We want to sell a crop-spraying drone to contractors and larger farms through farm-machinery dealers: an electric multirotor that carries 40 L (40 kg) of liquid. Tractors can't get into wet fields and orchards, and hand spraying is slow and unhealthy. Plan on 40,000 a year. Ready to fly with its battery but no liquid, it should weigh 52 kg, so that two people can lift it. It must empty a full tank in three minutes, and hover with a full tank for at least five minutes on one battery. The dealers' chargers are 52 V, so the battery has to be too. One dead motor must not bring it down out of control.

It lives outdoors in dust, rain and pesticide, and gets hosed down, so IP55. Folded by hand, it has to fit a load space 1.5 m wide, 1.3 m long and 1.1 m high. The battery gets changed without tools and in gloves, and the tank is filled through an 80 mm spout. The pilot needs to know how much liquid is left, and the drone must sense obstacles ahead and behind, also at night. Dealers do the repairs: a damaged arm should come off with ordinary hand tools.

Aim for a works cost under 5,000 euros with one battery. We're an ordinary drone maker with a network around us: machining, sheet metal, plastics of every kind, foundries, forging, composites, tube work, rubber, electronics assembly, and the usual catalogue suppliers for motors, cells and sensors. Tooling is fine at this volume if it earns its keep.

The designer's answer:

**What has to be lifted**

52 kg and 40 kg of liquid make 92 kg at take-off. For gusts and for stopping a descent I want twice that in thrust. On four corners this is 92 × 9.81 × 2 / 4 = 451 N each. I size the structure for 447 N.

Four single rotors would be the lightest layout, but one dead motor then loses a whole corner. Eight rotors in a flat ring survive that. With rotors of 1,372 mm the ring needs a radius of 1.79 m, so it spans almost 5 m and has eight arms to fold. I put two counter-rotating rotors on each of four arms, 250 mm apart. The lower one works in the upper one's wash and wastes some power; in return there are four folds, and a corner keeps one rotor if a motor stops.

The rotor diameter comes from the neighbours: the front and rear lower rotors, the closest pair, stand about 1.45 m apart, which leaves roughly 75 mm between their tips.

**Power**

Added up, my parts come to about 59 kg, not 52, so I check hover at 99 kg, or 243 N a pair. An ideal disc of 1.48 m² needs 2.0 kW for that. At a figure of merit of 0.65 it is 3.1 kW a pair, or 9 N m for each motor at 1,600 rpm. The motors are bought outrunner kits, 48 rpm/V, rated at 14 N m with a peak of 19, and they drive directly. At 2,100 rpm I expect about 420 N a pair. That takes some 16 N m, which is above the rating and close to the motor's 4 kW, so full thrust is for seconds only.

Fourteen cells in series give 52.2 V. Loaded hover takes 4 × 3.1 kW / 0.85 / 52 V, about 280 A, and 30 Ah last 6.4 minutes. Eight motors at 4 kW could draw 32 kW / 0.85 / 52 V, about 724 A. The plug and the battery manager are 700 A units, so the flight computer must hold the motors to that. Two copper bars of 25 × 3 run from the plug to the power board: 9 A/mm² at the peak, under 4 in hover.

**Arms that fold past each other**

Thrust bends each arm. Where the tube leaves its root the lever is 665 mm: 447 N × 665 mm / 3,480 mm³ = 85 MPa in a 50 × 46 tube. I buy this in carbon. It is the one place where I pay for carbon; the cost aim rules out carbon plates and milled billets for the frame.

The frame climbs 10 degrees toward the tail, so the rear hinges sit about 100 mm above the front ones. On upright pins the folded arms would stay that far apart, yet the blades turn 125 mm from the tube's axis and would run into the neighbouring tube. So the pins lean back by 9 degrees. Rear arms fold forward and up, front arms back and down, and they lie about 195 mm apart. Moulded TPU clips on the side beams catch them.

At the hinge the moment is 447 N × 0.765 m = 342 N m. If the pin alone took it, each cheek of the root would push with 8.5 kN on 10 × 6.75 mm, or 126 MPa. A380 yields at about 160 MPa, so it bears a single such pull; the root's shoulder on the fork takes a share. Fatigue in the cheeks has to be worked out before the dies are cut. The 10 mm pin is hardened stainless. Root lands of 47.0 mm, two 1 mm PET spacers and a fork of 49.3 mm leave 0.3 mm of play. Those widths are milled, since casting scatter would eat the play.

For the lock, a plain screw is cheap but gets forgotten. I use a lever and an adjustable link that lies 1.5 mm past dead centre when shut, so load presses the lever onto its stop. A sprung hook secures it, and a sensor reports it shut.

**Frame and castings**

Two die-cast end members are joined by two aluminium extrusions, which keeps the dies far smaller than one for a whole frame. At 40,000 drones, symmetry pays. One hinge bracket fits all four corners, and one motor mount, base and bell serve all eight motors. These are die-cast in A380 and machined only at seats, hinge widths, bores and threads. One radome and base serve both radars. The landing gear is two bent aluminium hoops and two crossbars, screwed on from below so that a bent one comes off with its sockets.

**Liquid**

The tank is blown HDPE with a 2.5 mm wall, cheaper at this volume than rotational moulding and resistant to the chemicals. Its 236 mm sump drops between beams 262 mm apart, and its shoulders rest on four load cells that weigh the liquid. A screw in each beam stops it from lifting.

Pressure nozzles on a boom would be simple, but a boom has to fold as well, and its droplet size changes with flow. I hang a spinning disc under each rear rotor pair instead. An 18 mm stalk stands still inside the lower motor's hollow shaft, bore 21. At 8 L/min and 12,000 rpm the disc needs 0.133 kg/s × 1,257 rad/s × 0.0335² m² = 0.19 N m; its motor gives 0.25.

Each side has its own impeller pump, driven by magnets through a closed can, so the pump has no shaft seal to meet pesticide. The atomizer's motor has its shaft in the liquid, and its seal needs an endurance test. 8 L/min at 2.5 bar is 33 W; at 40% efficiency that takes 0.07 N m of the 0.12 available. The pump's housing pieces are moulded in glass-filled PP, and the impeller, which is its own bearing, in PPS.

**Electronics and leads**

Two finned controllers flank each tube in the upper rotor's wash. All boards are potted or sit in sealed housings, and their sockets are sealed, so the PC-ABS covers needn't be watertight. Radars look ahead and behind, four lamps and the cameras look forward, and one camera tilts on its own bought servo unit. Leads and spray hoses lie coiled in the arm tubes, with 70 mm to give where the fold takes 52.

**Building and mending it**

The beams go onto the rear member, then the front member and the landing gear. Front brackets, nose, tail and rear brackets follow. Each arm arrives complete, with motors, blades and, at the rear, its atomizer. Then come the tank with its pumps, and last the battery. An arm comes off after its hinge pin, link pin and plugs, and at the rear its spray hose. Four screws free a clamp and its two blades; at a rear lower rotor the atomizer comes off first.

The battery drops in behind the tank, and a sprung rocker holds it. Its handle leaves 106 × 40 mm for a glove.

**Check against the brief**

- 40 L and 40 kg: not met yet, since take-off must be held to 26 kg of liquid until the thrust below is proved. The arms are sized for the full load; the landing hoops must still be worked out for a hard landing at 99 kg, and the filled volume is to be tested.
- 52 kg: missed, at about 59 kg. Cells are 10.2 kg of that, stators and magnets 11.8 kg. It is my largest debt: 7 kg must come out before release, first from the castings, which may cost stiffness, and the rest from other parts. Until then the battery comes out before two people lift the drone, which leaves them under 49 kg.
- Thrust, my own aim of two to one: missed. 4 × 420 N over 971 N is 1.7. Before release, steeper blades must bring a pair to the 451 N that 92 kg asks for; 3.5 kW × (451 / 420)^1.5 is 3.9 kW a motor, just inside its 4, and takes all of the plug's 700 A. Until a thrust stand proves them on the drone's own battery, whose voltage sags at that current, the flight computer must refuse take-off with more than 26 kg of liquid: 1,680 N / 2 / 9.81 − 59 kg. Neither the weight cut nor the steeper blades are in the model yet: it still has the 59 kg of parts and the flatter blades.
- Tank empty in three minutes: 40 L at 16 L/min is 2.5 minutes by calculation; pump pressure is to be tested.
- Five minutes of hover: 6.4 calculated, to flat cells; to be tested, because a reserve eats most of the margin.
- 52 V: met, 52.2 V.
- One dead motor: to be tested, above all with a full tank. At its motor's rated 14 N m the rotor left gives about 184 N where its corner needs 243 N, so the flight computer must hold the opposite corner to 184 N too and let the other two carry 302 N each. That control is still to be worked out.
- IP55: to be tested. The motors are open to cooling air, so their plain 6005 bearings must give way to sealed ones, and their windings need a coating. Whether the PC-ABS covers stand pesticide and sun isn't shown; soaking them under load and a UV test must settle the grade.
- Folded size: met, about 1.25 m wide over the splayed lower blades, 1.1 m long and 0.9 m high, against 1.5, 1.3 and 1.1 m.
- Battery change without tools: met. In gloves: to be tested, because the latch's pad is only 13 mm wide.
- 80 mm spout: met; the neck is 97 mm inside at its narrowest.
- Liquid reading and obstacle sensing, at night by radar: fitted, to be tested.
- Arm off with hand tools: to be tested. The fasteners suit them, but the plugs sit behind the power and flight boards, and a front arm's leads must be drawn out through a beam.
- 5,000 euros: not costed; suppliers' quotes must settle it before tooling is ordered. Shared castings, moulded covers, the blown tank and carbon only in the arms serve it.

design.py (build123d, millimetres) builds the pieces and their assembly, and ends with product, the parts list, where each made piece names the folder of its shop programs. Its other words: bodies: what moves as one, the first standing still; joins: how the copies of a body hold; joints: a tree, each at 0 in the pose drawn; stops: copies that meet at the end of a range; loops: pins that close a linkage; couples: gears, screws, belts and cables; springs: their two ends; cables: drawn only; order: each copy with the way it comes from, and how far; show: about six seconds of the product at work; yearly: how many are made in a year; spec: the ratings, loads, sizes and flows of such a product; drives: what moves each axis; tools: tool points with their payload; balances: it walks, flies, swims or balances. Part 1 of 5:

FILE: design.py
"""Folding coaxial spraying drone with a 40 litre tank. The nose points to -y;"left" is the drone's own, +x."""

from collections import defaultdict
from contextlib import contextmanager
from functools import cache
from math import acos, atan2, cos, degrees, radians, sin, sqrt, tan

from build123d import *


ADD, CUT = Mode.ADD, Mode.SUBTRACT
LEFT, RIGHT, FRONT, REAR = 1, -1, -1, 1
SIDES, ENDS = (LEFT, RIGHT), (FRONT, REAR)
DRAFT = 1.5
LEAN = tan(radians(DRAFT))
WALL = 2.5  # moulded covers and the tank
INSIDE_R, RIB_R = 1.2, 0.6  # in a moulding's inside corners, and at the roots of its thin ribs and bosses
SHUT_OFF = 4  # the lean of an edge at which a mould's halves slide onto each other

# The centre frame climbs toward the tail
FRAME_PITCH = 10
FRAME = Pos(0, 23, 533) * Rot(FRAME_PITCH, 0, 0)
BEAM_IN, BEAM_OUT, BEAM_LOW, BEAM_TOP, BEAM_END = 131, 161, -40, 28, 268

# Arm folds. In a hinge's frame x runs along the spread arm, y toward the latch and z along the pin
HINGE_X, HINGE_Y, HINGE_BACK = 214, 291, 9
HINGE_IN = {FRONT: -1.5, REAR: 6}
SWEEP = {FRONT: 32, REAR: 38}
STOWED = 84.5  # a folded arm's angle from the cross axis
ARM, TUBE_Y, TUBE_D, TUBE_WALL = 765, 12, 50, 2
POD_ROLL = {FRONT: 6, REAR: 10}  # the rotor axis leans toward the latch side

# Rotors
ROTOR_D, BLADE_PIVOT, MOTOR_FACE = 1372, 42, 52


# Features. Each works on the part that is being built; "on" is the frame in which its sizes hold.

def tangent(angle):
    return tan(radians(angle))


def polar(r, angle):
    return (r * cos(radians(angle)), r * sin(radians(angle)))


def ring_of(r, count, start=0):
    return [polar(r, start + k * 360 / count) for k in range(count)]


def pair(x, y):
    return [(x, y), (-x, y)]


def four(x, y):
    return pair(x, y) + pair(x, -y)


def oblong(x0, x1, y0, y1):
    return [(x0, y0), (x1, y0), (x1, y1), (x0, y1)]


def both_sides(half):
    """An outline from its +x half."""
    return [*half, *((-x, *rest) for x, *rest in reversed(half) if x)]


def facing(origin, normal, x=None):
    return Plane(origin=origin, z_dir=normal, x_dir=x).location


ORIGIN = Location()
FROM_FRONT = Plane.XZ.location  # sketch (x, z), height along -y
FROM_LEFT = Plane.YZ.location  # sketch (y, z), height along +x
TOWARD_SIDE = Rot(-90, 0, 0)  # sketch (x, -z), height along +y
FLIP = Rot(180, 0, 0)


def outline(corners, r=0, inset=0, z=0):
    """A closed wire through corners (x, y) or (x, y, radius), rounded to r and moved in by inset."""
    spots = [Vector(c[0], c[1], z) for c in corners]
    turn = 1 if sum(a.cross(b).Z for a, b in zip(spots, spots[1:] + spots[:1])) > 0 else -1
    rounds = []
    for k, corner in enumerate(corners):
        a, b = (spots[k] - spots[k - 1]).normalized(), (spots[(k + 1) % len(spots)] - spots[k]).normalized()
        convex = 1 if turn * a.cross(b).Z > 0 else -1
        half = radians(a.get_angle(b)) / 2
        toward_centre = (b - a).normalized()
        tip = spots[k] + toward_centre * (convex * inset / cos(half))
        radius = corner[2] if len(corner) > 2 else r
        radius = radius and max(radius - convex * inset, 0.3)
        rounds.append((tip - a * (radius * tan(half)), tip + toward_centre * (radius / cos(half) - radius), tip + b * (radius * tan(half)), radius))
    edges = []
    for (start, middle, end, radius), following in zip(rounds, rounds[1:] + rounds[:1]):
        if radius:
            edges.append(Edge.make_three_point_arc(start, middle, end))
        edges.append(Edge.make_line(end, following[0]))
    return Wire(edges)


def prism(corners, z0, z1, draft=0, r=0, inset=0, edge=0):
    """The outline at z0, drawn to z1 and narrowing by draft; edge rounds the far face."""
    near = outline(corners, r, inset, z0)
    if draft:
        solid = Solid.make_loft([near, outline(corners, r, inset + abs(z1 - z0) * tangent(draft), z1)], ruled=True)
    else:
        solid = Solid.extrude(Face(near), (0, 0, z1 - z0))
    return solid.fillet(edge, [e for e in solid.edges() if abs(e.center().Z - z1) < 1e-4]) if edge else solid


def pad(corners, z0, z1, draft=0, r=0, inset=0, edge=0, on=ORIGIN, mode=ADD):
    add(on * prism(corners, z0, z1, draft, r, inset, edge), mode=mode)


def pad_both_ways(corners, z0, z1, draft=DRAFT, **more):
    for way in (1, -1):
        pad(corners, way * z0, way * z1, draft, **more)


def of_revolution(profile, r=0):
    return Solid.revolve(FROM_FRONT * Face(outline(profile, r)), 360, Axis.Z)


def spun(profile, r=0, at=((0, 0),), on=ORIGIN, mode=ADD):
    """A profile (radius, z) revolved about z at each place."""
    solid = of_revolution(profile, r)
    add([on * Pos(*spot) * solid for spot in at], mode=mode)


def rod(d, z0, z1, draft=0):
    """d across at z0, narrowing toward z1."""
    return of_revolution([(0, z0), (d / 2, z0), (d / 2 - abs(z1 - z0) * tangent(draft), z1), (0, z1)])


def with_leaning_ends(core):
    """A round core along z, in a mould that opens along y; the other half shuts on its ends."""
    box = core.bounding_box()
    r, low, high = box.max.Y + 1, box.min.Z, box.max.Z
    return core & FROM_LEFT * prism(both_sides([(0, low + 0.1), (r, low + r * tangent(SHUT_OFF)), (r, high - r * tangent(SHUT_OFF)), (0, high - 0.1)]), -r, r)


def peg(d, z0, z1, draft=0, at=((0, 0),), on=ORIGIN, mode=ADD):
    """A round boss at each place, or with mode=CUT a hole."""
    add([on * Pos(*spot) * rod(d, z0, z1, draft) for spot in at], mode=mode)


def sleeve(outer, inner, z0, z1, **more):
    spun(oblong(inner / 2, outer / 2, z0, z1), **more)


def washer(outer, inner, thick):
    with BuildPart() as ring:
        sleeve(outer, inner, 0, thick)
    return ring.part


def faceted(planes, r, wall=0):
    """A convex body inside planes (point, outward normal), each mirrored to -x, its edges rounded to r; with wall, the room inside it."""
    solid = Solid.make_box(2000, 2000, 2000, Plane((-1000, -1000, -500)))
    for (x, y, z), (a, b, c) in planes:
        for side in SIDES if a else (LEFT,):
            normal = Vector(side * a, b, c).normalized()
            solid = solid.split(Plane(Vector(side * x, y, z) - normal * r, z_dir=normal), Keep.BOTTOM)
    return solid.offset_3d([], r - wall, kind=Kind.ARC)


def normals_at_edges(builder):
    sides = defaultdict(list)
    for face in builder.faces():
        for edge in face.edges():
            sides[edge].append(face)
    return {edge: [face.normal_at(edge @ 0.5) for face in faces] for edge, faces in sides.items() if len(faces) == 2 and edge.length > 0.01}


def creases(builder):
    """The edges at which two faces meet at an angle."""
    return [edge for edge, (a, b) in normals_at_edges(builder).items() if a.get_angle(b) > 8]


def inside_corners(builder):
    """The creases at which two faces enclose air."""
    return [edge for edge, (a, b) in normals_at_edges(builder).items() if a.get_angle(b) > 8 and builder.part.is_inside(edge @ 0.5 + (a - b).normalized() * 0.05)]


def trim(place):
    """Cuts away all that lies above the xy plane of place."""
    split(bisect_by=Plane(place), keep=Keep.BOTTOM)


def seam(*corners):
    """A V-groove along an upward face, from corner to corner."""
    for a, b in zip(map(Vector, corners), map(Vector, corners[1:])):
        pad([(-0.9, 0.4), (0, -0.6), (0.9, 0.4)], 0, (b - a).length, on=facing(a, b - a, Vector(0, 0, 1).cross(b - a)), mode=CUT)


def gate_flat(x, z):
    """Where a casting's gate is trimmed off"""
    trim(facing((x, 0, z), (x, 0, abs(x) * tangent(0.52))))


PITCH = {3: 0.5, 4: 0.7, 5: 0.8, 6: 1, 8: 1.25}
CLEARANCE = {3: 3.4, 4: 4.5, 5: 5.5, 6: 6.6, 8: 8.2}
PILOT = {2.9: 2.3, 3.5: 2.8}  # for tapping screws


def drilled(d, depth, at=((0, 0),), z=0, on=ORIGIN, **more):
    """Holes drilled down from height z."""
    return [dict(mouth=on * Pos(*spot, z), d=d, depth=depth, **more) for spot in at]


def tapped(size, depth, at=((0, 0),), z=0, on=ORIGIN, past=3):
    """The drill goes so many pitches past the thread."""
    return drilled(round(size - PITCH[size], 1), depth + past * PITCH[size], at, z, on, tap=size, tap_depth=depth)


def reamed(d, depth, at=((0, 0),), z=0, on=ORIGIN):
    return drilled(round(d - 0.3, 1), depth, at, z, on, ream=d)


def drill(holes):
    cutters = []
    for hole in holes:
        r, depth = hole.get("ream", hole["d"]) / 2, hole["depth"]
        thread = [(r, -hole["tap_depth"]), (hole["tap"] / 2, -hole["tap_depth"]), (hole["tap"] / 2, 1)] if "tap" in hole else [(r, 1)]
        cutters.append(hole["mouth"] * of_revolution([(0, -depth - 0.6 * r), (r, -depth), *thread, (0, 1)]))
    add(cutters, mode=CUT)


def handed(place, side):
    """The place on the given side; the mirrored one keeps its x and y and turns its z over."""
    plane = Plane(place)
    origin, x, y = (Vector(side * v.X, v.Y, v.Z) for v in (plane.origin, plane.x_dir, plane.y_dir))
    return facing(origin, x.cross(y), x)


def outward(place, side):
    """The place on the given side; the mirrored one keeps its x and z."""
    return place if side == LEFT else handed(place, side) * FLIP


def hinge_in_frame(end, side=LEFT):
    place = Pos(HINGE_X, end * HINGE_Y, 0) * Rot(-FRAME_PITCH - HINGE_BACK, 0, 0) * Rot(0, -HINGE_IN[end], 0) * Rot(0, 0, end * SWEEP[end])
    return handed(place if end == REAR else place * FLIP, side)


def hinge_at(end, side):
    return FRAME * hinge_in_frame(end, side)


def pod_at(end, side):
    """A pod's frame: x outward along the arm, z up the rotor axis."""
    hinge = Plane(hinge_at(end, side))
    level = Vector(0, 0, 1).cross(hinge.x_dir).normalized()
    up = hinge.x_dir.cross(level) + level * (end * side * tangent(POD_ROLL[end]))
    return facing(hinge.from_local_coords((ARM, TUBE_Y, 0)), up, hinge.x_dir)


# Tank: blown, parted across the filler neck

TANK_SEAM, TANK_TOP, TANK_SHOULDER, TANK_FLOOR, TANK_HALF, SUMP_HALF, TANK_BACK = -6, 718, 578, 235, 206, 118, 174


def drafted_from_seam(x, z, nx, nz, lean=LEAN):
    return [((x, TANK_SEAM, z), (nx, way * lean, nz)) for way in (1, -1)]


TANK_UPPER = [
    *drafted_from_seam(0, TANK_TOP, 0, 1), *drafted_from_seam(TANK_HALF, 0, 1, 0), *drafted_from_seam(0, TANK_SHOULDER, 0, -1),
    *drafted_from_seam(180, TANK_TOP, 0.7, 0.7, 0.04), *drafted_from_seam(180, TANK_SHOULDER, 0.7, -0.7, 0.04),
    ((0, -77, 716), (0, -0.15, 1)), ((0, -258, 640), (0, -1, 0.08)),  # brow and front
    ((204, -90, 0), (0.8, -0.6, 0)), ((177, -77, 716), (0.52, -0.44, 0.73)),  # cheeks
    ((0, TANK_BACK, 0), (0, 1, 0)), ((0, 145, 714), (0, 0.8, 0.6)),  # back
    ((142, TANK_BACK, 0), (0.6, 0.8, 0)), ((166, 141, 712), (0.5, 0.66, 0.56)), ((125, TANK_BACK, 615), (0.55, 0.38, -0.74))]
TANK_LOWER = [
    *drafted_from_seam(SUMP_HALF, 0, 1, 0), *drafted_from_seam(0, TANK_FLOOR, 0, -1), *drafted_from_seam(90, TANK_FLOOR, 0.9, -0.42),
    ((0, 0, 670), (0, 0, 1)), ((0, TANK_BACK + 2, 500), (0, 1, 0.025)), ((0, -215, 0), (0, -1, 0)),
    ((0, 80, 260), (0, 0.9, -0.42)), ((0, -155, 255), (0, -0.94, -0.35))]
TANK_CHANNEL = [((0, 155, 690), (0, -0.07, -1)), ((42, 155, 690), (1, -0.03, -0.35)), ((0, -70, 706), (0, -0.5, -1)), ((0, 0, 780), (0, 0, 1)), ((0, 240, 0), (0, 1, 0))]
TANK_BACK_RECESSES = [[((0, 158, 0), (0, -1, 0)), ((48, 158, 0), (1, -0.5, 0)), ((0, 158, low), (0, -0.8, -1)), ((0, 158, high), (0, -0.8, 1)), ((0, 240, 0), (0, 1, 0))] for low, high in ((650, 740), (500, 608))]
NECK_LEAN = 10
NECK = Pos(128, TANK_SEAM, 700) * Rot(0, NECK_LEAN, 0)
NECK_D, NECK_TOP = 104, 66
BAND_D, BAND_Z, BAND_W, BAND_T, BAYONET_PIN, BAYONET_PINS = 102, 51, 12, 1, (5, 6), 4  # the band lies under the bead at the neck's rim
SUMP_FIELDS = [(-50, -25, 340, 520, 2), (-135, -105, 385, 500, 4), (30, 60, 350, 520, 2)]  # y at the top and at the bottom, low, high, depth; they run out at the corners
FOOT = Pos(0, TANK_SEAM, TANK_FLOOR) * Rot(DRAFT, 0, 0)  # the rear half of the sump's floor
PUMP_X, OUTLET_Y, OUTLET_D = 42, 26, 9
TANK_HOLES = drilled(OUTLET_D, 6, pair(PUMP_X, -OUTLET_Y), on=FOOT * FLIP)


def sump_field(side, top, bottom, low, high, depth, wall):
    """A sunk field in the sump's side, with a slanted step toward the seam."""
    way = 1 if top > TANK_SEAM else -1
    flank = facing((side * SUMP_HALF, TANK_SEAM, 0), (side, way * LEAN, 0), (-way * LEAN, side, 0))
    corners = [(side * (y - TANK_SEAM), z) for y, z in ((top, high), (bottom, low), (way * 260, low - 15), (way * 260, high + 6))]
    return flank * prism(corners, -depth - wall, 1, -60, r=10, inset=-wall * tangent(15))


@cache
def tank_form(wall=0):
    with BuildPart() as form:
        add(faceted(TANK_UPPER, 12, wall))
        add(faceted(TANK_LOWER, 16, wall))
        fillet(creases(form), 6 + wall)
        for hollow in (TANK_CHANNEL, *TANK_BACK_RECESSES):
            add(faceted(hollow, 6, -wall), mode=CUT)
            fillet(creases(form), 5 - wall)
        r, groove, bead = NECK_D / 2 - wall, BAND_D / 2 - wall, BAND_Z + BAND_W / 2 + 0.1 + wall / 2
        spun([(0, -22), (r + 5, -22), (r + 5, 32 - wall / 3, 6 - wall), (groove, 40 - wall / 3, 4 + wall), (groove, bead, wall), (r, bead + 0.8 + wall / 5), (r, NECK_TOP + 30), (0, NECK_TOP + 30)], on=NECK)
        fillet([edge for edge in creases(form) if edge.center().Z < TANK_TOP + 10], 4 + wall)
        for field in SUMP_FIELDS:
            add([sump_field(side, *field, wall) for side in SIDES], mode=CUT)
    return form.part


def make_tank(raw=False):
    with BuildPart() as tank:
        add(tank_form())
        add(tank_form(WALL), mode=CUT)
        peg(NECK_D + 10, NECK_TOP, NECK_TOP + 40, on=NECK, mode=CUT)
        if not raw:
            drill(TANK_HOLES)
    return tank.part


CAP_R, CAP_H, CAP_STEP, GASKET = 61, 28, 14, 4  # the cap's z = 0 is its rim
VENT_D, VENT_TOP, VENT_WALL = 12, CAP_H + 7, 3  # a duckbill in the crown lets in 16 L of air a minute, and no liquid out
CAP_SEAT, CAP_BORE, CAP_SKIRT, CAP_TURN, LEDGE = CAP_H - 3.2, NECK_D / 2 + 1, 58.6, 18, (-13, 2.5)
CAP_RIM = NECK_TOP + GASKET * 0.7 - CAP_SEAT  # up the neck, with the gasket squeezed: 80 N
LEDGE_TOP, CAP_LEAD = BAND_Z - BAYONET_PIN[0] / 2 - CAP_RIM, 60  # the gasket's friction holds four times what the ramps turn back


def ledge_windows():
    """Over each ramped ledge of the bayonet."""
    ring = of_revolution([(CAP_BORE + 3, -1), (CAP_SKIRT - 0.2, -1), (CAP_SKIRT + 0.1, CAP_STEP + 1), (CAP_BORE + 2.25, CAP_STEP + 1), (CAP_BORE + 2.3, CAP_STEP - WALL)])
    ramp = [(y, LEDGE_TOP - 0.04 + y * CAP_LEAD / (radians(360) * (CAP_BORE + 2))) for y in LEDGE]
    above = FROM_LEFT * prism([*ramp, (LEDGE[1] + 0.7, CAP_STEP + 1), (LEDGE[0] - 0.7, CAP_STEP + 1)], 0, CAP_R)
    return [Rot(0, 0, k * 360 / BAYONET_PINS) * (ring & above) for k in range(BAYONET_PINS)]


def make_tank_cap():
    with BuildPart() as cap:
        r, under = CAP_BORE, CAP_STEP - WALL
        spun([(CAP_SKIRT, 0), (CAP_R + 0.3, 0), (CAP_R, CAP_STEP), (r + 2.2, CAP_STEP), (r + 2, CAP_H, 2), (36, CAP_H), (33, CAP_H + 3), (17, CAP_H + 3), (16, VENT_TOP), (VENT_D / 2, VENT_TOP),
              (VENT_D / 2, VENT_TOP - VENT_WALL), (13.5, VENT_TOP - VENT_WALL), (14.5, CAP_H), (32, CAP_H), (36, CAP_SEAT), (r - 0.2, CAP_SEAT), (r, under), (CAP_SKIRT - 0.2, under)])
        ledges = of_revolution([(r + 3.05, 0), (CAP_R - 1, 0), (CAP_R - 1, under + 1), (r + 2.45, under + 1)])
        for k in range(BAYONET_PINS):  # a ledge with its end wall, and the stop at the way out
            turn = Rot(0, 0, k * 360 / BAYONET_PINS)
            add(turn * (ledges & FROM_LEFT * prism([(LEDGE[0], 0), (LEDGE[1] + 2, 0), (LEDGE[1] + 2.3, under + 1), (LEDGE[1] - 1, under + 1), (LEDGE[0], LEDGE_TOP)], 0, CAP_R)))
            pad(oblong(r + 2.6, CAP_SKIRT + 1, -LEDGE[1] - 2.2, 0.05 - LEDGE[1]), under + 1, 0, 0.6, on=turn * Rot(0, 0, -CAP_TURN))
        add(ledge_windows(), mode=CUT)
        for k in range(6):  # grip lugs, each two ribs
            turn = Rot(0, 0, 60 * k + 9.7)
            for y in (-5.4, 2.9):
                pad(oblong(r + 0.6, CAP_R - 0.5, y, y + 2.5), CAP_STEP - 1, CAP_H + 4, 1, on=turn)
            pad(oblong(38, r + 1.5, -5, 5), CAP_H - 1, CAP_H + 1.5, 10, on=turn)
    return cap.part


CAP_GASKET = (2 * CAP_BORE - 0.2, NECK_D - 20, GASKET)


def make_cap_gasket():  # closed-cell EPDM
    return washer(*CAP_GASKET)


CELL_Y, STUD_X, STUD_D, SEAT_T, SEAT_SKIRT, SEAT_PLAY = (-82, 70), 127, 6, 3, 4.5, 0.8  # the load cells
LIFT_STOP = facing((0, TANK_SEAM, 543), (1, 0, 0))  # a screw in each beam stands free in the seat's fin, and holds the tank down
SEAT_IN, SEAT_OUT, FIN_IN, FIN_T = SUMP_HALF + 6.3, 135, SUMP_HALF + 8, 4  # fin and screw stay 8 off the wall, which swells by 4.3 when full and warm
SEAT_HOLES = drilled(9, FIN_T + 1, z=FIN_IN + FIN_T, on=LIFT_STOP)


def shoulder_at(y):
    """The underside of the tank's shoulder."""
    return Pos(0, y, TANK_SHOULDER + LEAN * abs(y - TANK_SEAM)) * Rot(DRAFT if y > TANK_SEAM else -DRAFT, 0, 0)


def make_tank_seat(raw=False):
    """Welded under each shoulder: it spreads two cells' load, and its notches take their studs"""
    with BuildPart() as seat:
        reach, notch = CELL_Y[1] - TANK_SEAM + 10, STUD_D / 2 + SEAT_PLAY
        pad(oblong(SEAT_IN, SEAT_OUT, TANK_SEAM - reach, TANK_SEAM + reach), TANK_SHOULDER + 3, TANK_SHOULDER - SEAT_T, 2, r=2)
        pad(oblong(FIN_IN, FIN_IN + FIN_T, TANK_SEAM - 13, TANK_SEAM + 13), TANK_SHOULDER, LIFT_STOP.position.Z - 11, 0.6)
        for y in CELL_Y:
            pad(oblong(SEAT_IN + 0.3, STUD_X + notch + 3, -notch - 3, notch + 3), -1, -SEAT_T - SEAT_SKIRT, 3, on=shoulder_at(y))
            pad(oblong(SEAT_IN - 1, STUD_X + notch, -notch, notch), -SEAT_T, -2 * SEAT_T - SEAT_SKIRT, -3, on=shoulder_at(y), mode=CUT)
        add(FROM_LEFT * prism([(TANK_SEAM, TANK_SHOULDER), *((TANK_SEAM + way * 2 * reach, TANK_SHOULDER + LEAN * 2 * reach) for way in (1, -1))], 0, 200), mode=CUT)
        if not raw:
            drill(SEAT_HOLES)
    return seat.part


# Nose: a shell over the front member, and a cover with a trough under it

NOSE_RIM, NOSE_TOP, PLINTH_TOP = 464, 568, 572
NOSE_BULKHEAD = ((0, -416, NOSE_RIM), (0, -1, LEAN))
NOSE_FLANK = ((187, -285, 495), (0.94, -0.32, LEAN))
NOSE = [NOSE_BULKHEAD, NOSE_FLANK, ((0, 0, NOSE_TOP), (0, 0, 1)), ((0, -290, NOSE_TOP), (0, -0.18, 1)), ((137, 0, NOSE_TOP), (0.4, 0, 1)), ((120, -405, 546), (0.5, -0.26, 1)),
        ((187, -280, 540), (1, 0.08, LEAN)), ((0, -125, 550), (0, 1, LEAN)), ((155, -125, 550), (0.7, 0.7, LEAN)), ((0, 0, 420), (0, 0, -1))]
RADAR_Y, RADAR_D = -344, 102
GLAND_D, GLAND_L, GLAND_NUT, GLAND_WAY = 12, 22, (18, 5), 19  # a cable gland M12 seals each radar's lead
PLINTH = [((0, 0, PLINTH_TOP), (0, 0, 1)), ((60, 0, PLINTH_TOP), (0.8, 0, 0.6)), ((0, -398, PLINTH_TOP), (0, -0.92, 0.4)), ((0, -232, PLINTH_TOP), (0, 0.8, 0.6)), ((0, -408, 541), (0, -1, LEAN)), ((0, 0, 528), (0, 0, -1))]
NOSE_SCREWS, NOSE_SEAT = pair(48, -280), 514
LENS_X, LENS_Y, LENS_Z, LENS_D = 64, -410, 559, 12
HOOD_LOW = 545
HOOD_FACE = facing((0, LENS_Y + (LENS_Z - HOOD_LOW) * LEAN, LENS_Z), (0, -1, LEAN), (1, 0, 0))
RADAR_SCREWS = pair(30, 0)
PANEL_SEAM, PANEL_SCREWS = 78, [(x, y, z) for reach, z in (((71, -262), NOSE_TOP - 2.5), ((69, -366), 552)) for x, y in pair(*reach)]  # the panel is moulded in one with the shell
NOSE_COVER_SCREWS, FLIGHT_BOARD_SCREWS, FLIGHT_BOARD_Z = pair(150, 51), four(79, 22), 34  # on the bulkhead, up from the rim
NOSE_ELBOW, REAR_ELBOW = (-360, 495), (401, 566)  # y and z on the flank
INSERT_D, INSERT_L = 4.5, 5.5
ELBOW_SCREWS, ELBOW_PORT = [(-2, 17.5), (-2, -17.5)], (-4, 0)


def bulkhead_at(plane):
    """A bulkhead's outer face: y up, z out."""
    return facing(plane[0], plane[1], (-plane[1][1], 0, 0))


def elbow_at(end, side):
    """On a housing's flank: x toward the hinge and square to its pin, z out."""
    (point, normal), (y, z) = (NOSE_FLANK, NOSE_ELBOW) if end == FRONT else (REAR_FLANK, REAR_ELBOW)
    x = point[0] - (normal[1] * (y - point[1]) + normal[2] * (z - point[2])) / normal[0]
    return outward(facing((x, y, z), normal, Vector(normal).cross(Plane(hinge_at(end, LEFT)).z_dir)), side)


def housing_holes(end, bulkhead, cover_screws, board_screws):
    holes = drilled(INSERT_D, 4, cover_screws + board_screws, on=bulkhead_at(bulkhead))
    for side in SIDES:
        holes += drilled(3.2, 4, ELBOW_SCREWS, on=elbow_at(end, side)) + drilled(25, 4, [ELBOW_PORT], on=elbow_at(end, side))
    return holes


@cache
def nose_form(wall=0):
    with BuildPart() as form:
        add([faceted(NOSE, 8, wall), faceted(PLINTH, 6, wall)])
        fillet(creases(form), INSIDE_R + wall)
        if not wall:
            for side in SIDES:  # hoods of the upper binocular
                pad(oblong(side * LENS_X - 11, side * LENS_X + 11, LENS_Y, LENS_Y + 34), HOOD_LOW, LENS_Z + 10, DRAFT, r=5, edge=4)
            spun([(0, PLINTH_TOP - 8), (RADAR_D / 2 + 5, PLINTH_TOP - 8), (RADAR_D / 2 + 2, PLINTH_TOP + 3), (RADAR_D / 2 - 0.2, PLINTH_TOP + 3), (RADAR_D / 2 - 0.5, PLINTH_TOP, INSIDE_R), (0, PLINTH_TOP)], at=[(0, RADAR_Y)])  # collar
    return form.part


def flight_board_screws():
    return [(x, y + FLIGHT_BOARD_Z) for x, y in FLIGHT_BOARD_SCREWS]


def nose_shell_holes():
    return housing_holes(FRONT, NOSE_BULKHEAD, NOSE_COVER_SCREWS, flight_board_screws()) + drilled(LENS_D + 0.1, 20, pair(LENS_X, 0), on=HOOD_FACE)


def nose_notches():
    """Over the frame and its hinges, and the cable window behind the board."""
    return [FROM_LEFT * prism([(-328, 450), (-324, 532), (-230, 532), (-200, 539), (-60, 539), (-60, 450)], -250, 250),
            FROM_FRONT * prism([(-56, 450), (-52, 512), (52, 512), (56, 450)], 400, 480)]


def tank_opening():
    return prism(oblong(-124, 124, -222, -60), 600, 530, SHUT_OFF, r=13, inset=(NOSE_TOP - 600) * tangent(SHUT_OFF))


def screw_posts(seats, depth=7):
    """Under each seat (x, y, z) a post with a blind hole for a tapping screw 2.9."""
    for x, y, z in seats:
        peg(6.2, z - 1, z - depth - 1.5, 1, at=[(x, y)])
        peg(PILOT[2.9] + 0.1, z, z - depth, 0.6, at=[(x, y)], mode=CUT)


def nose_ear(side):
    """It takes a screw of the cover."""
    x, high = NOSE_COVER_SCREWS[0]
    ear = prism([(side * (x - 16), 0), (side * (x - 5), 0), (side * (x + 6), high - 6, 8), (side * (x + 5.5), high + 6, 5), (side * (x - 16), high + 7)], 0, -2 * WALL)
    return bulkhead_at(NOSE_BULKHEAD) * ear.split(Plane((side * (x - 10), 0, -WALL - 0.1), z_dir=(-side * tangent(1), 0, 1)), Keep.TOP)


def nose_well():
    """A screw's well, with fins that stand on the member's saddle"""
    with BuildPart() as well:
        ceiling = PLINTH_TOP - WALL
        peg(15.5, ceiling + 1, NOSE_SEAT, 1)
        pad(oblong(-1.2, 1.2, -36, 19), ceiling + 1, NOSE_SEAT, 0.55, r=1)
        pad(oblong(-9, 9, -38, 21), ceiling, ceiling + 1)
        fillet(inside_corners(well), RIB_R)
    return well.part


def make_nose_shell(raw=False):
    with BuildPart() as shell:
        add(nose_form())
        add(nose_form(WALL), mode=CUT)
        for side in SIDES:
            pad(oblong(side * LENS_X - 8, side * LENS_X + 8, LENS_Y + 3, LENS_Y + 31), 540, LENS_Z + 7, DRAFT, r=3, mode=CUT)
        trim(facing((0, 0, NOSE_RIM), (0, 0, -1)))
        add([*nose_notches(), tank_opening()], mode=CUT)
        add([Pos(*spot) * nose_well() for spot in NOSE_SCREWS])
        spun([(0, NOSE_SEAT + 3), (4.3, NOSE_SEAT + 3, RIB_R), (5.25, PLINTH_TOP + 1), (0, PLINTH_TOP + 1)], at=NOSE_SCREWS, mode=CUT)
        peg(CLEARANCE[4], NOSE_SEAT - 1, NOSE_SEAT + 4, at=NOSE_SCREWS, mode=CUT)
        for x, y, z in PANEL_SCREWS:
            add(Pos(x, y, z) * of_revolution([(0, -WALL), (5, -WALL), (5.5, 20), (0, 20)]) & nose_form(WALL / 2))
            peg(6.2, z, z + 20, -1.5, at=[(x, y)], mode=CUT)
        screw_posts(PANEL_SCREWS)
        for side in SIDES:
            seam((side * PANEL_SEAM, -215, NOSE_TOP), (side * PANEL_SEAM, -290, NOSE_TOP), (side * PANEL_SEAM, -412, NOSE_TOP - 0.18 * 122))
            add(nose_ear(side))
        peg(3.8, PLINTH_TOP - 4, PLINTH_TOP + 1, at=RADAR_SCREWS, on=Pos(0, RADAR_Y), mode=CUT)
        peg(GLAND_WAY, PLINTH_TOP - 4, PLINTH_TOP + 1, at=[(0, RADAR_Y)], mode=CUT)
        if not raw:
            drill(nose_shell_holes())
    return shell.part


LAMP_FACET = ((106, -447, 503), (0.33, -0.94, -0.08))
CHIN_FLOOR = ((0, -414, 390), (0, -0.03, -1))
NOSE_COVER_OPEN, CHIN_Y, STEREO_Z = -335, -422, 425
NOSE_COVER = [LAMP_FACET, CHIN_FLOOR, ((0, -460, 520), (0, -1, -0.2)), ((0, -414, 545), (0, -0.28, 1)), ((116, -414, 545), (0.5, -0.3, 1)),
              ((143, -414, 0), (1, -0.04, 0)), ((143, -414, 470), (0.94, -0.04, -0.35)), ((0, -300, 0), (0, 1, 0))]
CHIN_RECESS = [((0, CHIN_Y, 0), (0, 1, 0)), ((76, CHIN_Y, 400), (1, 0.5, 0.15)), ((0, CHIN_Y, 440), (0, 0.4, 1)), ((0, 0, 340), (0, 0, -1)), ((0, -500, 0), (0, -1, 0))]
LAMP_PITCH, LAMP_D, BEZEL, BEZEL_H, STEREO_SCREWS = 30, 18, oblong(-29, 29, -13, 13), 3, pair(40, STEREO_Z)
CAMERA = facing((0, -392, 389.3), CHIN_FLOOR[1], (1, 0, 0))  # z down
CAMERA_SCREWS = pair(16, 0)


def lamp_at(side):
    return outward(facing(*LAMP_FACET, (0.94, 0.33, 0)) * Rot(0, 0, 12), side)


@cache
def nose_cover_form(wall=0):
    with BuildPart() as form:
        add(faceted(NOSE_COVER, 9, wall))
        add(faceted(CHIN_RECESS, 5, -wall), mode=CUT)
        if wall:
            fillet(creases(form), INSIDE_R)
    return form.part


def behind(bulkhead):
    """The room that a shell takes from its cover."""
    return bulkhead_at(bulkhead) * Rot(0, -90, 0) * prism([(0, -0.2), (0, 150), (-150, 150), (-150, -7)], -200, 200)


def fit_cover(end, bulkhead, screws, open_at):
    """Cuts a cover back to its bulkhead, leaving the trough under the shell, and pierces it for its screws."""
    peg(CLEARANCE[3], -1, 4, at=screws, on=bulkhead_at(bulkhead), mode=CUT)
    add(behind(bulkhead), mode=CUT)
    trim(facing((0, open_at, 0), (0, -end, 0)))


def nose_cover_holes():
    lamps = [hole for side in SIDES for hole in drilled(LAMP_D + 0.5, 4, pair(LAMP_PITCH / 2, 0), on=lamp_at(side))]
    return lamps + drilled(3.4, 4, CAMERA_SCREWS, on=CAMERA) + drilled(6, 4, on=CAMERA)


def make_nose_cover(raw=False):
    with BuildPart() as cover:
        add(nose_cover_form())
        for side in SIDES:  # a rim round each bezel
            pad(BEZEL, -3, 2, 25, r=12, inset=-5.6, on=lamp_at(side))
            pad(BEZEL, 0, 3, -25, r=12, inset=-0.3, on=lamp_at(side), mode=CUT)
        for x, _ in pair(82, 0) + pair(100, 0):  # toes under the chin
            pad(oblong(x - 1.7, x + 1.7, 381, 396), -NOSE_COVER_OPEN, 420, 0.6, on=FROM_FRONT)
        fillet([edge for edge in inside_corners(cover) if edge.length > 50], INSIDE_R)
        for side, (x, y) in zip(SIDES, NOSE_COVER_SCREWS):  # ears
            pad([(x - side * 10, y - 7), (x + side * 5.5, y - 6, 5), (x + side * 5.5, y + 6, 5), (x - side * 10, y + 7)], 0, 3, 3, on=bulkhead_at(NOSE_BULKHEAD))
        add(nose_cover_form(WALL), mode=CUT)
        fit_cover(FRONT, NOSE_BULKHEAD, NOSE_COVER_SCREWS, NOSE_COVER_OPEN)
        peg(3.4, -CHIN_Y - 4, -CHIN_Y + 1, at=STEREO_SCREWS, on=FROM_FRONT, mode=CUT)
        peg(6, -CHIN_Y - 4, -CHIN_Y + 1, at=[(0, STEREO_Z)], on=FROM_FRONT, mode=CUT)
        if not raw:
            drill(nose_cover_holes())
    return cover.part


def make_lamp_bezel():
    with BuildPart() as bezel:
        pad(BEZEL, 0, BEZEL_H, 10, r=12)
        peg(LAMP_D + 0.1, -1, BEZEL_H + 1, at=pair(LAMP_PITCH / 2, 0), mode=CUT)
    return bezel.part


ELBOW_HALF, ELBOW_H, CONDUIT_Z, CONDUIT_D, CONDUIT_BORE = 27, 32, 15.5, 25, 21
ELBOW_HOLES = drilled(CONDUIT_D, 5, on=facing((ELBOW_HALF, 0, CONDUIT_Z), (1, 0, 0)))


def make_elbow(raw=False):
    with BuildPart() as elbow:
        for wall, mode in ((0, ADD), (WALL, CUT)):
            hood = faceted([((23, 0, 0), (1, 0, 0.08)), ((0, ELBOW_HALF, 0), (0, 1, LEAN)), ((0, -ELBOW_HALF, 0), (0, -1, 0.12)), ((0, -ELBOW_HALF + 2, 16), (0, -0.7, 0.7)),
                            ((0, 0, ELBOW_H), (0, 0, 1)), ((0, 0, -20), (0, 0, -1))], 6, wall)
            add(Rot(0, 0, -90) * hood, mode=mode)
            if not wall:  # its seat
                pad(oblong(-ELBOW_HALF - 1.2, ELBOW_HALF - 1, -26, 26), 0, 2, 10, r=7)
        trim(FLIP)
        peg(5.8, ELBOW_H - 1.5, 0, 0.6, at=ELBOW_SCREWS)
        peg(PILOT[2.9] + 0.1, 0, 24, 0.6, at=ELBOW_SCREWS, mode=CUT)
        if not raw:
            drill(ELBOW_HOLES)
    return elbow.part


# Rear housing: a shell with the plug deck and the antenna posts, and a cover with a trough under it

REAR_RIM, DECK, RIDGE_TOP, REAR_FRONT = 536, 621, 657, 291
REAR_BULKHEAD = ((0, 430, REAR_RIM), (0, 1, LEAN))
REAR_FLANK = ((183, 352, 566), (0.845, 0.52, LEAN))
REAR_WINGS = [REAR_BULKHEAD, REAR_FLANK, ((128, 0, 639), (0.07, 0, 1)), ((0, REAR_FRONT, 640), (0, -1, LEAN)), ((155, REAR_FRONT, 630), (0.72, -0.7, LEAN)),
              ((188, 0, 625), (1, 0, LEAN)), ((0, 0, 490), (0, 0, -1))]
REAR_RIDGES = [((0, 0, RIDGE_TOP), (0, 0, 1)), ((0, 365, RIDGE_TOP), (0, 0.2, 1)), ((100, 0, RIDGE_TOP), (0.55, 0, 0.83)), ((0, REAR_FRONT + 1, 640), (0, -1, 0.1)),
               ((0, 425, 640), (0, 1, 0.1)), ((0, 0, 618), (0, 0, -1)), ((134, 0, 0), (1, 0, 0))]
REAR_VALLEY = [((0, 0, 641), (0, 0, -1)), ((62, 0, 641), (0.8, 0, -0.6)), ((0, 0, 700), (0, 0, 1)), ((0, 250, 0), (0, -1, 0)), ((0, 480, 0), (0, 1, 0))]
PLUG_BAY = [((0, 0, DECK), (0, 0, -1)), ((77, 0, DECK), (1, 0, -0.08)), ((0, 357, DECK), (0, 1, -0.08)), ((0, 0, 700), (0, 0, 1)), ((0, 250, 0), (0, -1, 0))]
POSTS, POST_TOP = pair(156, 338), 651
DECK_SCREWS, PLUG_Y, PLUG_SCREWS, PLUG_SEAT = pair(62, 330), 306, pair(46, 8), 1.5
PLATE_SCREWS = [(0, 346, DECK), *((x, y, DECK) for x, y in pair(69, 349)), *((x, y, RIDGE_TOP) for x, y in pair(88, 304))]  # their plates are moulded in one with the shell
REAR_COVER_SCREWS, POWER_BOARD_SCREWS, POWER_BOARD_Z = pair(116, 86), four(94, 30), 42


def rear_block(planes, wall):
    with BuildPart() as block:
        add(faceted(planes, 5, wall))
        for hollow in (REAR_VALLEY, PLUG_BAY):
            add(faceted(hollow, 4, -wall), mode=CUT)
        if wall:
            fillet(creases(block), INSIDE_R)
    return block.part


@cache
def rear_form(wall=0):
    with BuildPart() as form:
        add(rear_block(REAR_WINGS, wall))
        spun([(0, 630 - wall), (25.5 - wall, 630 - wall), (24 - wall, POST_TOP - wall, 3 - wall), (0, POST_TOP - wall)], at=POSTS)
        if not wall:
            fillet([edge for edge in inside_corners(form) if abs(edge.center().X) > 120], INSIDE_R)
        add(rear_block(REAR_RIDGES, wall))
    return form.part


def power_board_screws():
    return [(x, y + POWER_BOARD_Z) for x, y in POWER_BOARD_SCREWS]


def rear_shell_holes():
    return housing_holes(REAR, REAR_BULKHEAD, REAR_COVER_SCREWS, power_board_screws())


def rear_notches():
    """Over the frame and its hinges, and the cable window behind the board."""
    top, low = 627, DECK - WALL - 2
    apron = FROM_FRONT * prism(both_sides([(100 - (top - low) * tangent(SHUT_OFF), low), (100, top)]), -400, -200)
    return [FROM_LEFT * prism([(240, 520), (240, top), (368, top), (374, 520)], -250, 250) - apron,
            FROM_FRONT * prism([(-86, 520), (-82, DECK - 3), (82, DECK - 3), (86, 520)], -480, -415)]


def make_rear_shell(raw=False):
    with BuildPart() as shell:
        add(rear_form())
        add(rear_form(WALL), mode=CUT)
        trim(facing((0, 0, REAR_RIM), (0, 0, -1)))
        add(rear_notches(), mode=CUT)
        seam(*((x, y, DECK) for x, y in both_sides([(70, REAR_FRONT), (70, 338), (58, 351)])))  # the plug's plate
        peg(CLEARANCE[4], DECK - 4, DECK + 1, at=DECK_SCREWS, mode=CUT)
        screw_posts([(x, PLUG_Y + y, DECK) for x, y in PLUG_SCREWS], 8.5)
        screw_posts(PLATE_SCREWS)
        pad(oblong(-34, 34, PLUG_Y - 7, PLUG_Y + 9), DECK - 4, DECK + 1, r=2, mode=CUT)
        peg(CLEARANCE[4], POST_TOP - 4, POST_TOP + 1, at=POSTS, mode=CUT)
        peg(6, POST_TOP - 4, POST_TOP + 1, at=POSTS, on=Pos(0, 11), mode=CUT)
        if not raw:
            drill(rear_shell_holes())
    return shell.part


REAR_COVER_OPEN, REAR_COVER_BACK = 376, 478
REAR_COVER = [((0, REAR_COVER_BACK, 0), (0, 1, 0)), ((0, 428, 645), (0, 0.15, 1)), ((0, 462, 638), (0, 0.7, 0.7)), ((136, 428, 0), (1, 0.04, 0)), ((116, 428, 645), (0.55, 0.1, 0.83)),
              ((135, 452, 0), (0.7, 0.7, 0)), ((0, 428, 495), (0, 0.03, -1)), ((136, 428, 545), (0.77, 0.04, -0.63)), ((0, 340, 0), (0, -1, 0))]
BAND_DEPTH = 4
SPRAY_BOARD_AT, SPRAY_BOARD_SCREWS = Pos(0, 463, 548) * FROM_FRONT, four(45, 22)
SPRAY_POST = REAR_COVER_BACK - BAND_DEPTH - WALL - SPRAY_BOARD_AT.position.Y


@cache
def rear_cover_form(wall=0):
    with BuildPart() as form:
        add(faceted(REAR_COVER, 13, wall))
        pad(oblong(-70, 70, 510, 680), -490, -400, 5, r=4, inset=-wall, on=FROM_FRONT, mode=CUT)  # the sunk middle band
        if wall:
            fillet([edge for edge in creases(form) if edge.center().Y > 470 and edge.center().Z < 620], INSIDE_R)
        add(faceted(REAR_COVER, 13, wall + BAND_DEPTH))
        if not wall:
            fillet(inside_corners(form), INSIDE_R)
    return form.part


def rear_cover_room():
    """Inside the wall, and round the screws' wells."""
    with BuildPart() as room:
        add(rear_cover_form(WALL))
        spun([(0, 0), (6, 0), (8.4, 60), (0, 60)], at=REAR_COVER_SCREWS, on=bulkhead_at(REAR_BULKHEAD), mode=CUT)
        fillet([edge for edge in creases(room) if abs(edge.center().X) > 100 and edge.center().Y > 440], INSIDE_R)
    return room.part


def make_rear_cover():
    with BuildPart() as cover:
        add(rear_cover_form())
        for x, _ in pair(72, 0) + pair(81, 0) + pair(90, 0):  # lugs under its lower edge
            pad(oblong(x - 1.8, x + 1.8, 485.8, 503), -REAR_COVER_OPEN, -466, 0.6, on=FROM_FRONT)
        for side in SIDES:
            pad(oblong(side * 70.2, side * 91.8, 485, 488.6), -REAR_COVER_OPEN, -466, 0.6, on=FROM_FRONT)
        fillet([edge for edge in inside_corners(cover) if edge.length > 20], INSIDE_R)
        add(rear_cover_room(), mode=CUT)
        spun([(0, 3), (3.8, 3, RIB_R), (6.1, 60), (0, 60)], at=REAR_COVER_SCREWS, on=bulkhead_at(REAR_BULKHEAD), mode=CUT)
        fit_cover(REAR, REAR_BULKHEAD, REAR_COVER_SCREWS, REAR_COVER_OPEN)
        spun([(0, -9.5), (4.5, -9.5), (4.5, -SPRAY_POST), (3.5, -SPRAY_POST, RIB_R), (3.35, 0), (0, 0)], at=SPRAY_BOARD_SCREWS, on=SPRAY_BOARD_AT)
        peg(PILOT[2.9], 0, -9, 0.6, at=SPRAY_BOARD_SCREWS, on=SPRAY_BOARD_AT, mode=CUT)
    return cover.part


# Radars: one radome and base serve the nose and the tail

RADAR_BASE_H, RADAR_FLOOR, RADOME_H = 24, 3, 126


def make_radome():
    with BuildPart() as radome:
        r, taper = RADAR_D / 2, RADOME_H * tangent(0.6)
        spun([(r, 0), (r - taper, RADOME_H - 1, 7), (0, RADOME_H), (0, RADOME_H - 2), (r - 2 - taper, RADOME_H - 3, 5), (r - 2, 0)])
    return radome.part


RADAR_MODULE_SCREWS = [(0, 26), (0, -26)]


def make_radar_base():
    with BuildPart() as base:
        r, bore = RADAR_D / 2, GLAND_D / 2 + 0.1
        spun([(bore, 0), (r - 1, 0, 2), (r, RADAR_BASE_H), (r - 2.1, RADAR_BASE_H), (r - 2.1, RADAR_BASE_H + 3), (r - 3.4, RADAR_BASE_H + 3), (r - 3.9, RADAR_FLOOR, RADAR_FLOOR / 2), (bore, RADAR_FLOOR)])
        peg(8, 2, 13, 1, at=RADAR_SCREWS + RADAR_MODULE_SCREWS)
        fillet([edge for edge in inside_corners(base) if edge.center().Z < RADAR_FLOOR + 1], RIB_R)
        peg(PILOT[3.5], 0, 11.5, 0.6, at=RADAR_SCREWS, mode=CUT)
        peg(PILOT[2.9], 13, 3, 0.6, at=RADAR_MODULE_SCREWS, mode=CUT)
    return base.part


# Centre frame, in the frame's own coordinates

MEMBER_LOW, MEMBER_FLOOR, MEMBER_TOP, MEMBER_NEAR, MEMBER_FAR = -46, -43, 18, 278, 344
MEMBER_CROWN, SHELF_END, CHEEK_SLOPE = {FRONT: 35, REAR: 26}, 196, 32
BEAM_X, BEAM_WALL, BEAM_FLANGE, BEAM_CORNER = (BEAM_IN + BEAM_OUT) / 2, 3, {"low": 6, "top": 5}, 2
BEAM_SCREWS = [(x, y) for x in (BEAM_X - 6, BEAM_X + 6) for y in (204, 256)]
LEG_SCREWS, LEG_BOSS = {FRONT: [(112, 287), (112, 331), (144, 331)], REAR: [(112, 287), (112, 331), (155, 331)]}, 11  # driven from below, so that a bent hoop comes off with its sockets
CABLE_PORTS = {"beam": (22, 144, -6), "arm": (25, 100, -8), "signal": (16, 76, -8)}  # d, x, z: the walls are pierced at half height, where they bear least
INERTIAL, INERTIAL_SCREWS, INERTIAL_AT = (44, 36, 20), pair(16, 0), Pos(0, -(MEMBER_NEAR + MEMBER_FAR) / 2, MEMBER_FLOOR)
# The camera computer is bolted to the front member, which takes its 25 W to the rotors' wash with a rise of about 25 K
VIDEO, VIDEO_FLANGE, VIDEO_PAD, VIDEO_SCREWS = (88, 44, 20), (108, 3), (84, 44, 0.5), four(NOSE_SCREWS[0][0], 16)
VIDEO_FACE = bulkhead_at(((0, -MEMBER_FAR, MEMBER_LOW), (0, -1, tangent(0.7)))) * Pos(0, (MEMBER_TOP - MEMBER_LOW) / 2)
BRACKET_ANGLE = 36
BRACKET_BASE = Rot(0, 0, -BRACKET_ANGLE) * Pos(-49, 0) * FROM_LEFT  # in the hinge's frame; z out of the frame's corner
BRACKET_BOLTS, BRACKET_T = [(x, y) for x in (-2, 34) for y in (-13, 13)], 7
BRACKET_DOWELS, DOWEL = [(-11, 0), (41, 0)], (6, 12)  # they bear the arm's twist of 170 N m
DOWEL_SLIP = 6.1  # pressed into the member, the dowels slip into any bracket, though the holes' distance scatters by 0.08

HINGE_WALL, HINGE_SKEW = {FRONT: 8, REAR: 7.5}, {FRONT: 0, REAR: 2}  # the same thread for both bolts of a row
CORNER_CORE, BOLT_BOSS = {FRONT: (160.8, 277, -35), REAR: (160.6, 281.4, -22)}, (153, 161, 276.8, 285.8, -14.2)  # x, y and top; one rear bolt runs into the wall's end
GUIDE_SCREWS_Y, ANTENNA_Y = (190, 226), 120
CELL_SCREWS, CELL_LEAD = pair(9, -52), (0, -52)
RAIL_Y, RAIL_Z, RAIL_SCREWS, RAIL_SEAT = 207, (480, 590), (536, 562), 4  # the battery's rails, upright on the beams' inner faces
CLIP_ALONG, CLIP_SCREWS, CLIP_SHIFT = 155, pair(8, -47), {FRONT: 0, REAR: 1}  # a rear arm comes in aslant
LOOM_FACE = bulkhead_at(((0, MEMBER_FAR, MEMBER_LOW), (0, 1, tangent(0.7))))  # the rear member's back, where hoses and leads are gripped
LOOM_T, LOOM_SCREWS, LOOM_DROP = 4, [(36, 9), (88, 9)], -34
LOOM = {"meter": (48, 4), "pump": (62, 5), "hose": (80, 8), "radar": (94, 5)}  # from the middle, and across


def corner_spots(spots, end):
    return [(side * x, end * y) for side in SIDES for x, y in spots]


def housing_seats(end):
    """Where a housing is screwed to its member, in the frame's coordinates."""
    spots, z = (NOSE_SCREWS, NOSE_SEAT) if end == FRONT else (DECK_SCREWS, DECK - WALL)
    return [FRAME.inverse() * Pos(x, y, z) for x, y in spots]


def member_ports(end):
    def port(d, x, y, z, way):
        return [hole for side in SIDES for hole in drilled(d, 7, on=facing((side * x, end * (y - way * (z - MEMBER_LOW) * tangent(0.7)), z), (0, end * way, 0)))]

    (d, x, z), outer = CABLE_PORTS["beam"], [CABLE_PORTS["arm"], CABLE_PORTS["signal"]]
    return port(d, x, MEMBER_NEAR, z, -1) + [hole for d, x, z in outer for hole in port(d, x, MEMBER_FAR, z, 1)]


def member_holes(end):
    holes = drilled(CLEARANCE[5], 7, corner_spots(BEAM_SCREWS, end), BEAM_LOW) + tapped(5, LEG_BOSS + 2, corner_spots(LEG_SCREWS[end], -end), -MEMBER_LOW, FLIP) + member_ports(end)
    for side in SIDES:
        base = hinge_in_frame(end, side) * BRACKET_BASE
        holes += tapped(6, 11.2, BRACKET_BOLTS, on=base, past=1.7) + reamed(DOWEL[0], 10, BRACKET_DOWELS, on=base)
        holes += tapped(3, 5, [(side * x, y) for x, y in LOOM_SCREWS], on=LOOM_FACE) if end == REAR else []
    holes += drilled(CLEARANCE[3], 4, INERTIAL_SCREWS, on=INERTIAL_AT) + tapped(3, 6, VIDEO_SCREWS, on=VIDEO_FACE) if end == FRONT else []
    return holes + [hole for seat in housing_seats(end) for hole in tapped(4, 10, on=seat)]


def hinge_face(end, side):
    """The face that takes a bracket: y up, z out, from the middle of the bolts."""
    base = Plane(hinge_in_frame(end, side) * BRACKET_BASE * Pos(16, 0))
    return facing(base.origin, base.z_dir, Vector(0, 0, 1).cross(base.z_dir))


def hinge_pockets(end, side):
    """They thin the wall under the bolts, and core a lead for each bolt's drill."""
    mouths = [(hinge_in_frame(end, side) * BRACKET_BASE * Pos(*spot)).position for spot in BRACKET_BOLTS]
    leads = [facing(mouth, (side, 0, 0)) * rod(3.4, 1, -5.5, 3) for mouth in mouths]
    pocket = oblong(-24, 24, -42, -27) if end == FRONT else [(-side * 18, -42), (side * 48, -42), (side * 48, -25), (side * 12, -25), (-side * 18, -14)]
    return [hinge_face(end, side) * prism(pocket, 1, -3, 12, r=3), *leads]


def bracket_room(end, side):
    """The land that a bracket is bolted to, and all that lies outside it."""
    return hinge_in_frame(end, side) * BRACKET_BASE * prism(oblong(-23, 120, -90, 90), 0, 60, -25)


def frame_member(end, raw):
    """A channel whose walls run unbroken from one slanted hinge face to the other, with a saddle for each beam"""
    def plan(corners, side=LEFT):
        return [(side * x, end * y, *r) for x, y, *r in corners]

    outside, crown = BEAM_OUT + 5.5, MEMBER_CROWN[end]
    with BuildPart() as member:
        for side in SIDES:
            pad(plan(oblong(BEAM_IN - 4.8, outside, SHELF_END, MEMBER_NEAR + 3), side), MEMBER_LOW, crown, 0.7)
        trim(facing((0, end * SHELF_END, BEAM_LOW + 4), (0, -end * tangent(CHEEK_SLOPE), 1)))
        pad(plan(both_sides([(outside, MEMBER_NEAR), (175, MEMBER_NEAR + 20), (175, MEMBER_FAR)])), MEMBER_LOW, crown, 0.7)
        pad(both_sides([(88, MEMBER_TOP), (122, crown + 1)]), -end * (MEMBER_NEAR - 1), -end * (MEMBER_FAR + 1), on=FROM_FRONT, mode=CUT)
        room = prism(plan(both_sides([(100, MEMBER_NEAR + 2.9), (170, MEMBER_NEAR + 5.5), (170, MEMBER_FAR - 5.5), (100, MEMBER_FAR - 2.9)])), crown + 1, MEMBER_FLOOR, 1.1)
        for side in SIDES:
            pad(plan(oblong(BEAM_OUT - 3.5, outside, BEAM_END + 0.6, MEMBER_NEAR + 3), side), MEMBER_LOW, crown, 0.7)
            pad(plan([(BEAM_IN - 0.2, SHELF_END - 5), (BEAM_OUT + 0.2, SHELF_END - 5), (BEAM_OUT + 0.2, BEAM_END + 1), (BEAM_OUT - 3.5, BEAM_END + 1), (BEAM_OUT - 3.5, MEMBER_NEAR + 0.2), (BEAM_IN - 0.2, MEMBER_NEAR + 0.2)], side),
                BEAM_LOW, crown + 1, -1, mode=CUT)
            pad(plan(oblong(BEAM_X - 9, BEAM_X + 9, SHELF_END + 18, BEAM_END - 22), side), MEMBER_LOW, BEAM_LOW, -4, r=5, mode=CUT)
            add([bracket_room(end, side), *hinge_pockets(end, side)], mode=CUT)
            face = Plane(hinge_face(end, side))
            inner = Vector(face.z_dir.X, face.z_dir.Y, min(face.z_dir.Z, -0.02)).rotate(Axis.Z, -side * HINGE_SKEW[end])
            room = room.split(Plane(face.origin - face.z_dir * HINGE_WALL[end], z_dir=inner), Keep.BOTTOM)
        add(room.fillet(3, [edge for edge in room.edges() if abs(edge.center().X) > 140 and abs(edge.tangent_at(0).Z) > 0.9]), mode=CUT)
        peg(11, MEMBER_FLOOR - 1, MEMBER_LOW + LEG_BOSS, 3, at=corner_spots(LEG_SCREWS[end], end))
        peg(3.8, MEMBER_LOW, MEMBER_LOW + LEG_BOSS - 2, 2, at=corner_spots(LEG_SCREWS[end], end), mode=CUT)
        for side in SIDES if end == REAR else ():
            pad(plan(oblong(*BOLT_BOSS[:4]), side), BOLT_BOSS[4], MEMBER_FLOOR - 1, -0.6, r=1.5)
        peg(5.6, MEMBER_LOW, CORNER_CORE[end][2], 1.5, at=corner_spots([CORNER_CORE[end][:2]], end), mode=CUT)
        peg(16, MEMBER_LOW, MEMBER_FLOOR, -6, at=corner_spots([(x, (MEMBER_NEAR + MEMBER_FAR) / 2) for x in (32, 86)], end), mode=CUT)  # drains
        for seat in housing_seats(end):
            x, y, z = seat.position
            peg(16, MEMBER_FLOOR - 1, z + 3, 1.5, at=[(x, y)])
            saddle = prism(plan(oblong(-2, 2, MEMBER_NEAR + 2, MEMBER_FAR - 2)), MEMBER_FLOOR - 1, z + 9, 0.6).moved(Pos(x, 0)).split(Plane(seat), Keep.BOTTOM)
            add(saddle if end == FRONT else saddle.split(Plane((0, MEMBER_NEAR + 2, MEMBER_TOP), z_dir=(0, -1, 0.3)), Keep.BOTTOM))  # the housing stands on it
            if end == FRONT:  # for the camera computer's screws
                pad(plan(oblong(x - 4, x + 4, MEMBER_FAR - 11, MEMBER_FAR - 2)), MEMBER_FLOOR - 1, 7, 0.6)
            peg(10, MEMBER_LOW, z - 7, 1.5, at=[(x, y)], mode=CUT)
            peg(20, 0, 10, on=seat, mode=CUT)
        if not raw:
            drill(member_holes(end))
    return member.part


def make_front_member(raw=False):
    return frame_member(FRONT, raw)


def make_rear_member(raw=False):
    return frame_member(REAR, raw)


def make_loom_grommet():
    with BuildPart() as grommet:
        pad([(30, 15), (94, 15), (100, -24), (100, LOOM_DROP - 7), (42, LOOM_DROP - 7), (30, 0)], 0, LOOM_T, 2, r=3)
        peg(CLEARANCE[3], 0, LOOM_T, -1, at=LOOM_SCREWS, mode=CUT)
        for x, d in LOOM.values():  # each is pressed in through a slit
            peg(d, 0, LOOM_T, -1, at=[(x, LOOM_DROP)], mode=CUT)
            pad(oblong(x - 0.7, x + 0.7, LOOM_DROP - 9, LOOM_DROP), 0, LOOM_T, -1, mode=CUT)
    return grommet.part


def load_cell_at(side, y):
    """Level with its stud's top: y up, z toward the middle."""
    return shoulder_at(y) * facing((side * BEAM_IN, 0, -SEAT_T), (-side, 0, 0), (0, -side, 0))


def rail_at(side):
    """On a beam's inner face, at the floor's level: y up, z toward the middle."""
    return facing((side * BEAM_IN, RAIL_Y, 0), (-side, 0, 0), (0, -side, 0))


def lift_stop_at(side):
    return outward(LIFT_STOP * Pos(0, 0, BEAM_OUT), side)


def clip_at(end, side):
    """On the beam, abreast of the folded arm: x outward, z along the arm."""
    tube = Plane(hinge_at(end, LEFT) * Rot(0, 0, -SWEEP[end] - STOWED) * Pos(CLIP_ALONG, TUBE_Y))
    along = Vector(0, tube.x_dir.Y, tube.x_dir.Z)
    return handed(facing((BEAM_OUT, tube.origin.Y, tube.origin.Z), along, (1, 0, 0)) * Pos(0, CLIP_SHIFT[end]), side)


def beam_holes(side):
    to_beam = (FRAME * Pos(side * BEAM_X, 0)).inverse()
    under = [(x - BEAM_X, end * y) for end in ENDS for x, y in BEAM_SCREWS]
    holes = tapped(5, 8, under, -BEAM_LOW, FLIP) + tapped(6, 8.5, [(0, -ANTENNA_Y)], -BEAM_LOW, FLIP) + tapped(4, 7.5, [(0, y) for y in GUIDE_SCREWS_Y], BEAM_TOP)
    for y in CELL_Y:
        holes += tapped(3, 5.5, CELL_SCREWS, on=to_beam * load_cell_at(side, y)) + drilled(6, 5, [CELL_LEAD], on=to_beam * load_cell_at(side, y))
    holes += tapped(4, 5, [(0, z) for z in RAIL_SCREWS], on=to_beam * rail_at(side)) + tapped(5, BEAM_OUT - BEAM_IN + 2, on=to_beam * lift_stop_at(side))
    return holes + [hole for end in ENDS for hole in tapped(3, 5.5, CLIP_SCREWS, on=to_beam * clip_foot(end, side))]


CLIP_FOOT = facing((0, 0, 0), (1, 0, 0), (0, 0, -1))


def clip_foot(end, side):
    return clip_at(end, side) * CLIP_FOOT


def beam_section():
    half = (BEAM_OUT - BEAM_IN) / 2
    return oblong(-half, half, BEAM_LOW, BEAM_TOP), oblong(BEAM_WALL - half, half - BEAM_WALL, BEAM_LOW + BEAM_FLANGE["low"], BEAM_TOP - BEAM_FLANGE["top"])


def side_beam(side):
    with BuildPart() as beam:
        for corners, mode in zip(beam_section(), (ADD, CUT)):
            pad(corners, -BEAM_END, BEAM_END, r=BEAM_CORNER, on=FROM_FRONT, mode=mode)
        drill(beam_holes(side))
    return beam.part


def make_left_beam():
    return side_beam(LEFT)


def make_right_beam():
    return side_beam(RIGHT)


CLIP_X, CLIP_R, CLIP_HALF, CLIP_T, CLIP_WEB, JAW_T = 80, 30.5, 14, 4, 2, 5.6
CLIP_HOLES = drilled(CLEARANCE[3], 5, CLIP_SCREWS, CLIP_T, CLIP_FOOT)


def make_stow_clip(raw=False):
    with BuildPart() as clip:
        jaws = Pos(CLIP_X, 0)
        spun([(CLIP_R, 0), (CLIP_R + 0.2, -CLIP_HALF), (CLIP_R + JAW_T, -CLIP_HALF), (CLIP_R + JAW_T + 0.2, 0), (CLIP_R + JAW_T, CLIP_HALF), (CLIP_R + 0.2, CLIP_HALF)], on=jaws)
        sleeve(2 * CLIP_R + 28, 2 * CLIP_R + 4, -CLIP_WEB, CLIP_WEB, on=jaws)
        pad_both_ways([(0, 0), (26, -48), (50, -48), (50, 48), (26, 48)], 0, CLIP_HALF + 1, -1, on=jaws, mode=CUT)
        for way in (1, -1):  # lead-in lips
            pad_both_ways([(14.6, way * 27.2), (28, way * 32.6), (26.4, way * 37.2), (13, way * 32.4)], 0, CLIP_HALF, 0.7, r=1, on=jaws * Pos(0, 0.6))
        pad_both_ways([(0, -68), (CLIP_T, -68), (CLIP_T, -26), (62, 27), (59.5, 30), (0, -24)], 0, CLIP_HALF, 0.6)
        pad([(2, -67), (72, -38), (54, -21), (47, 0), (52, 18), (2, -26)], -CLIP_WEB, CLIP_WEB)
        if not raw:
            drill(CLIP_HOLES)
    return clip.part


BATTERY_SEAT, GUIDE_SEAT, GUIDE_HALF = 625, 4, 22.8
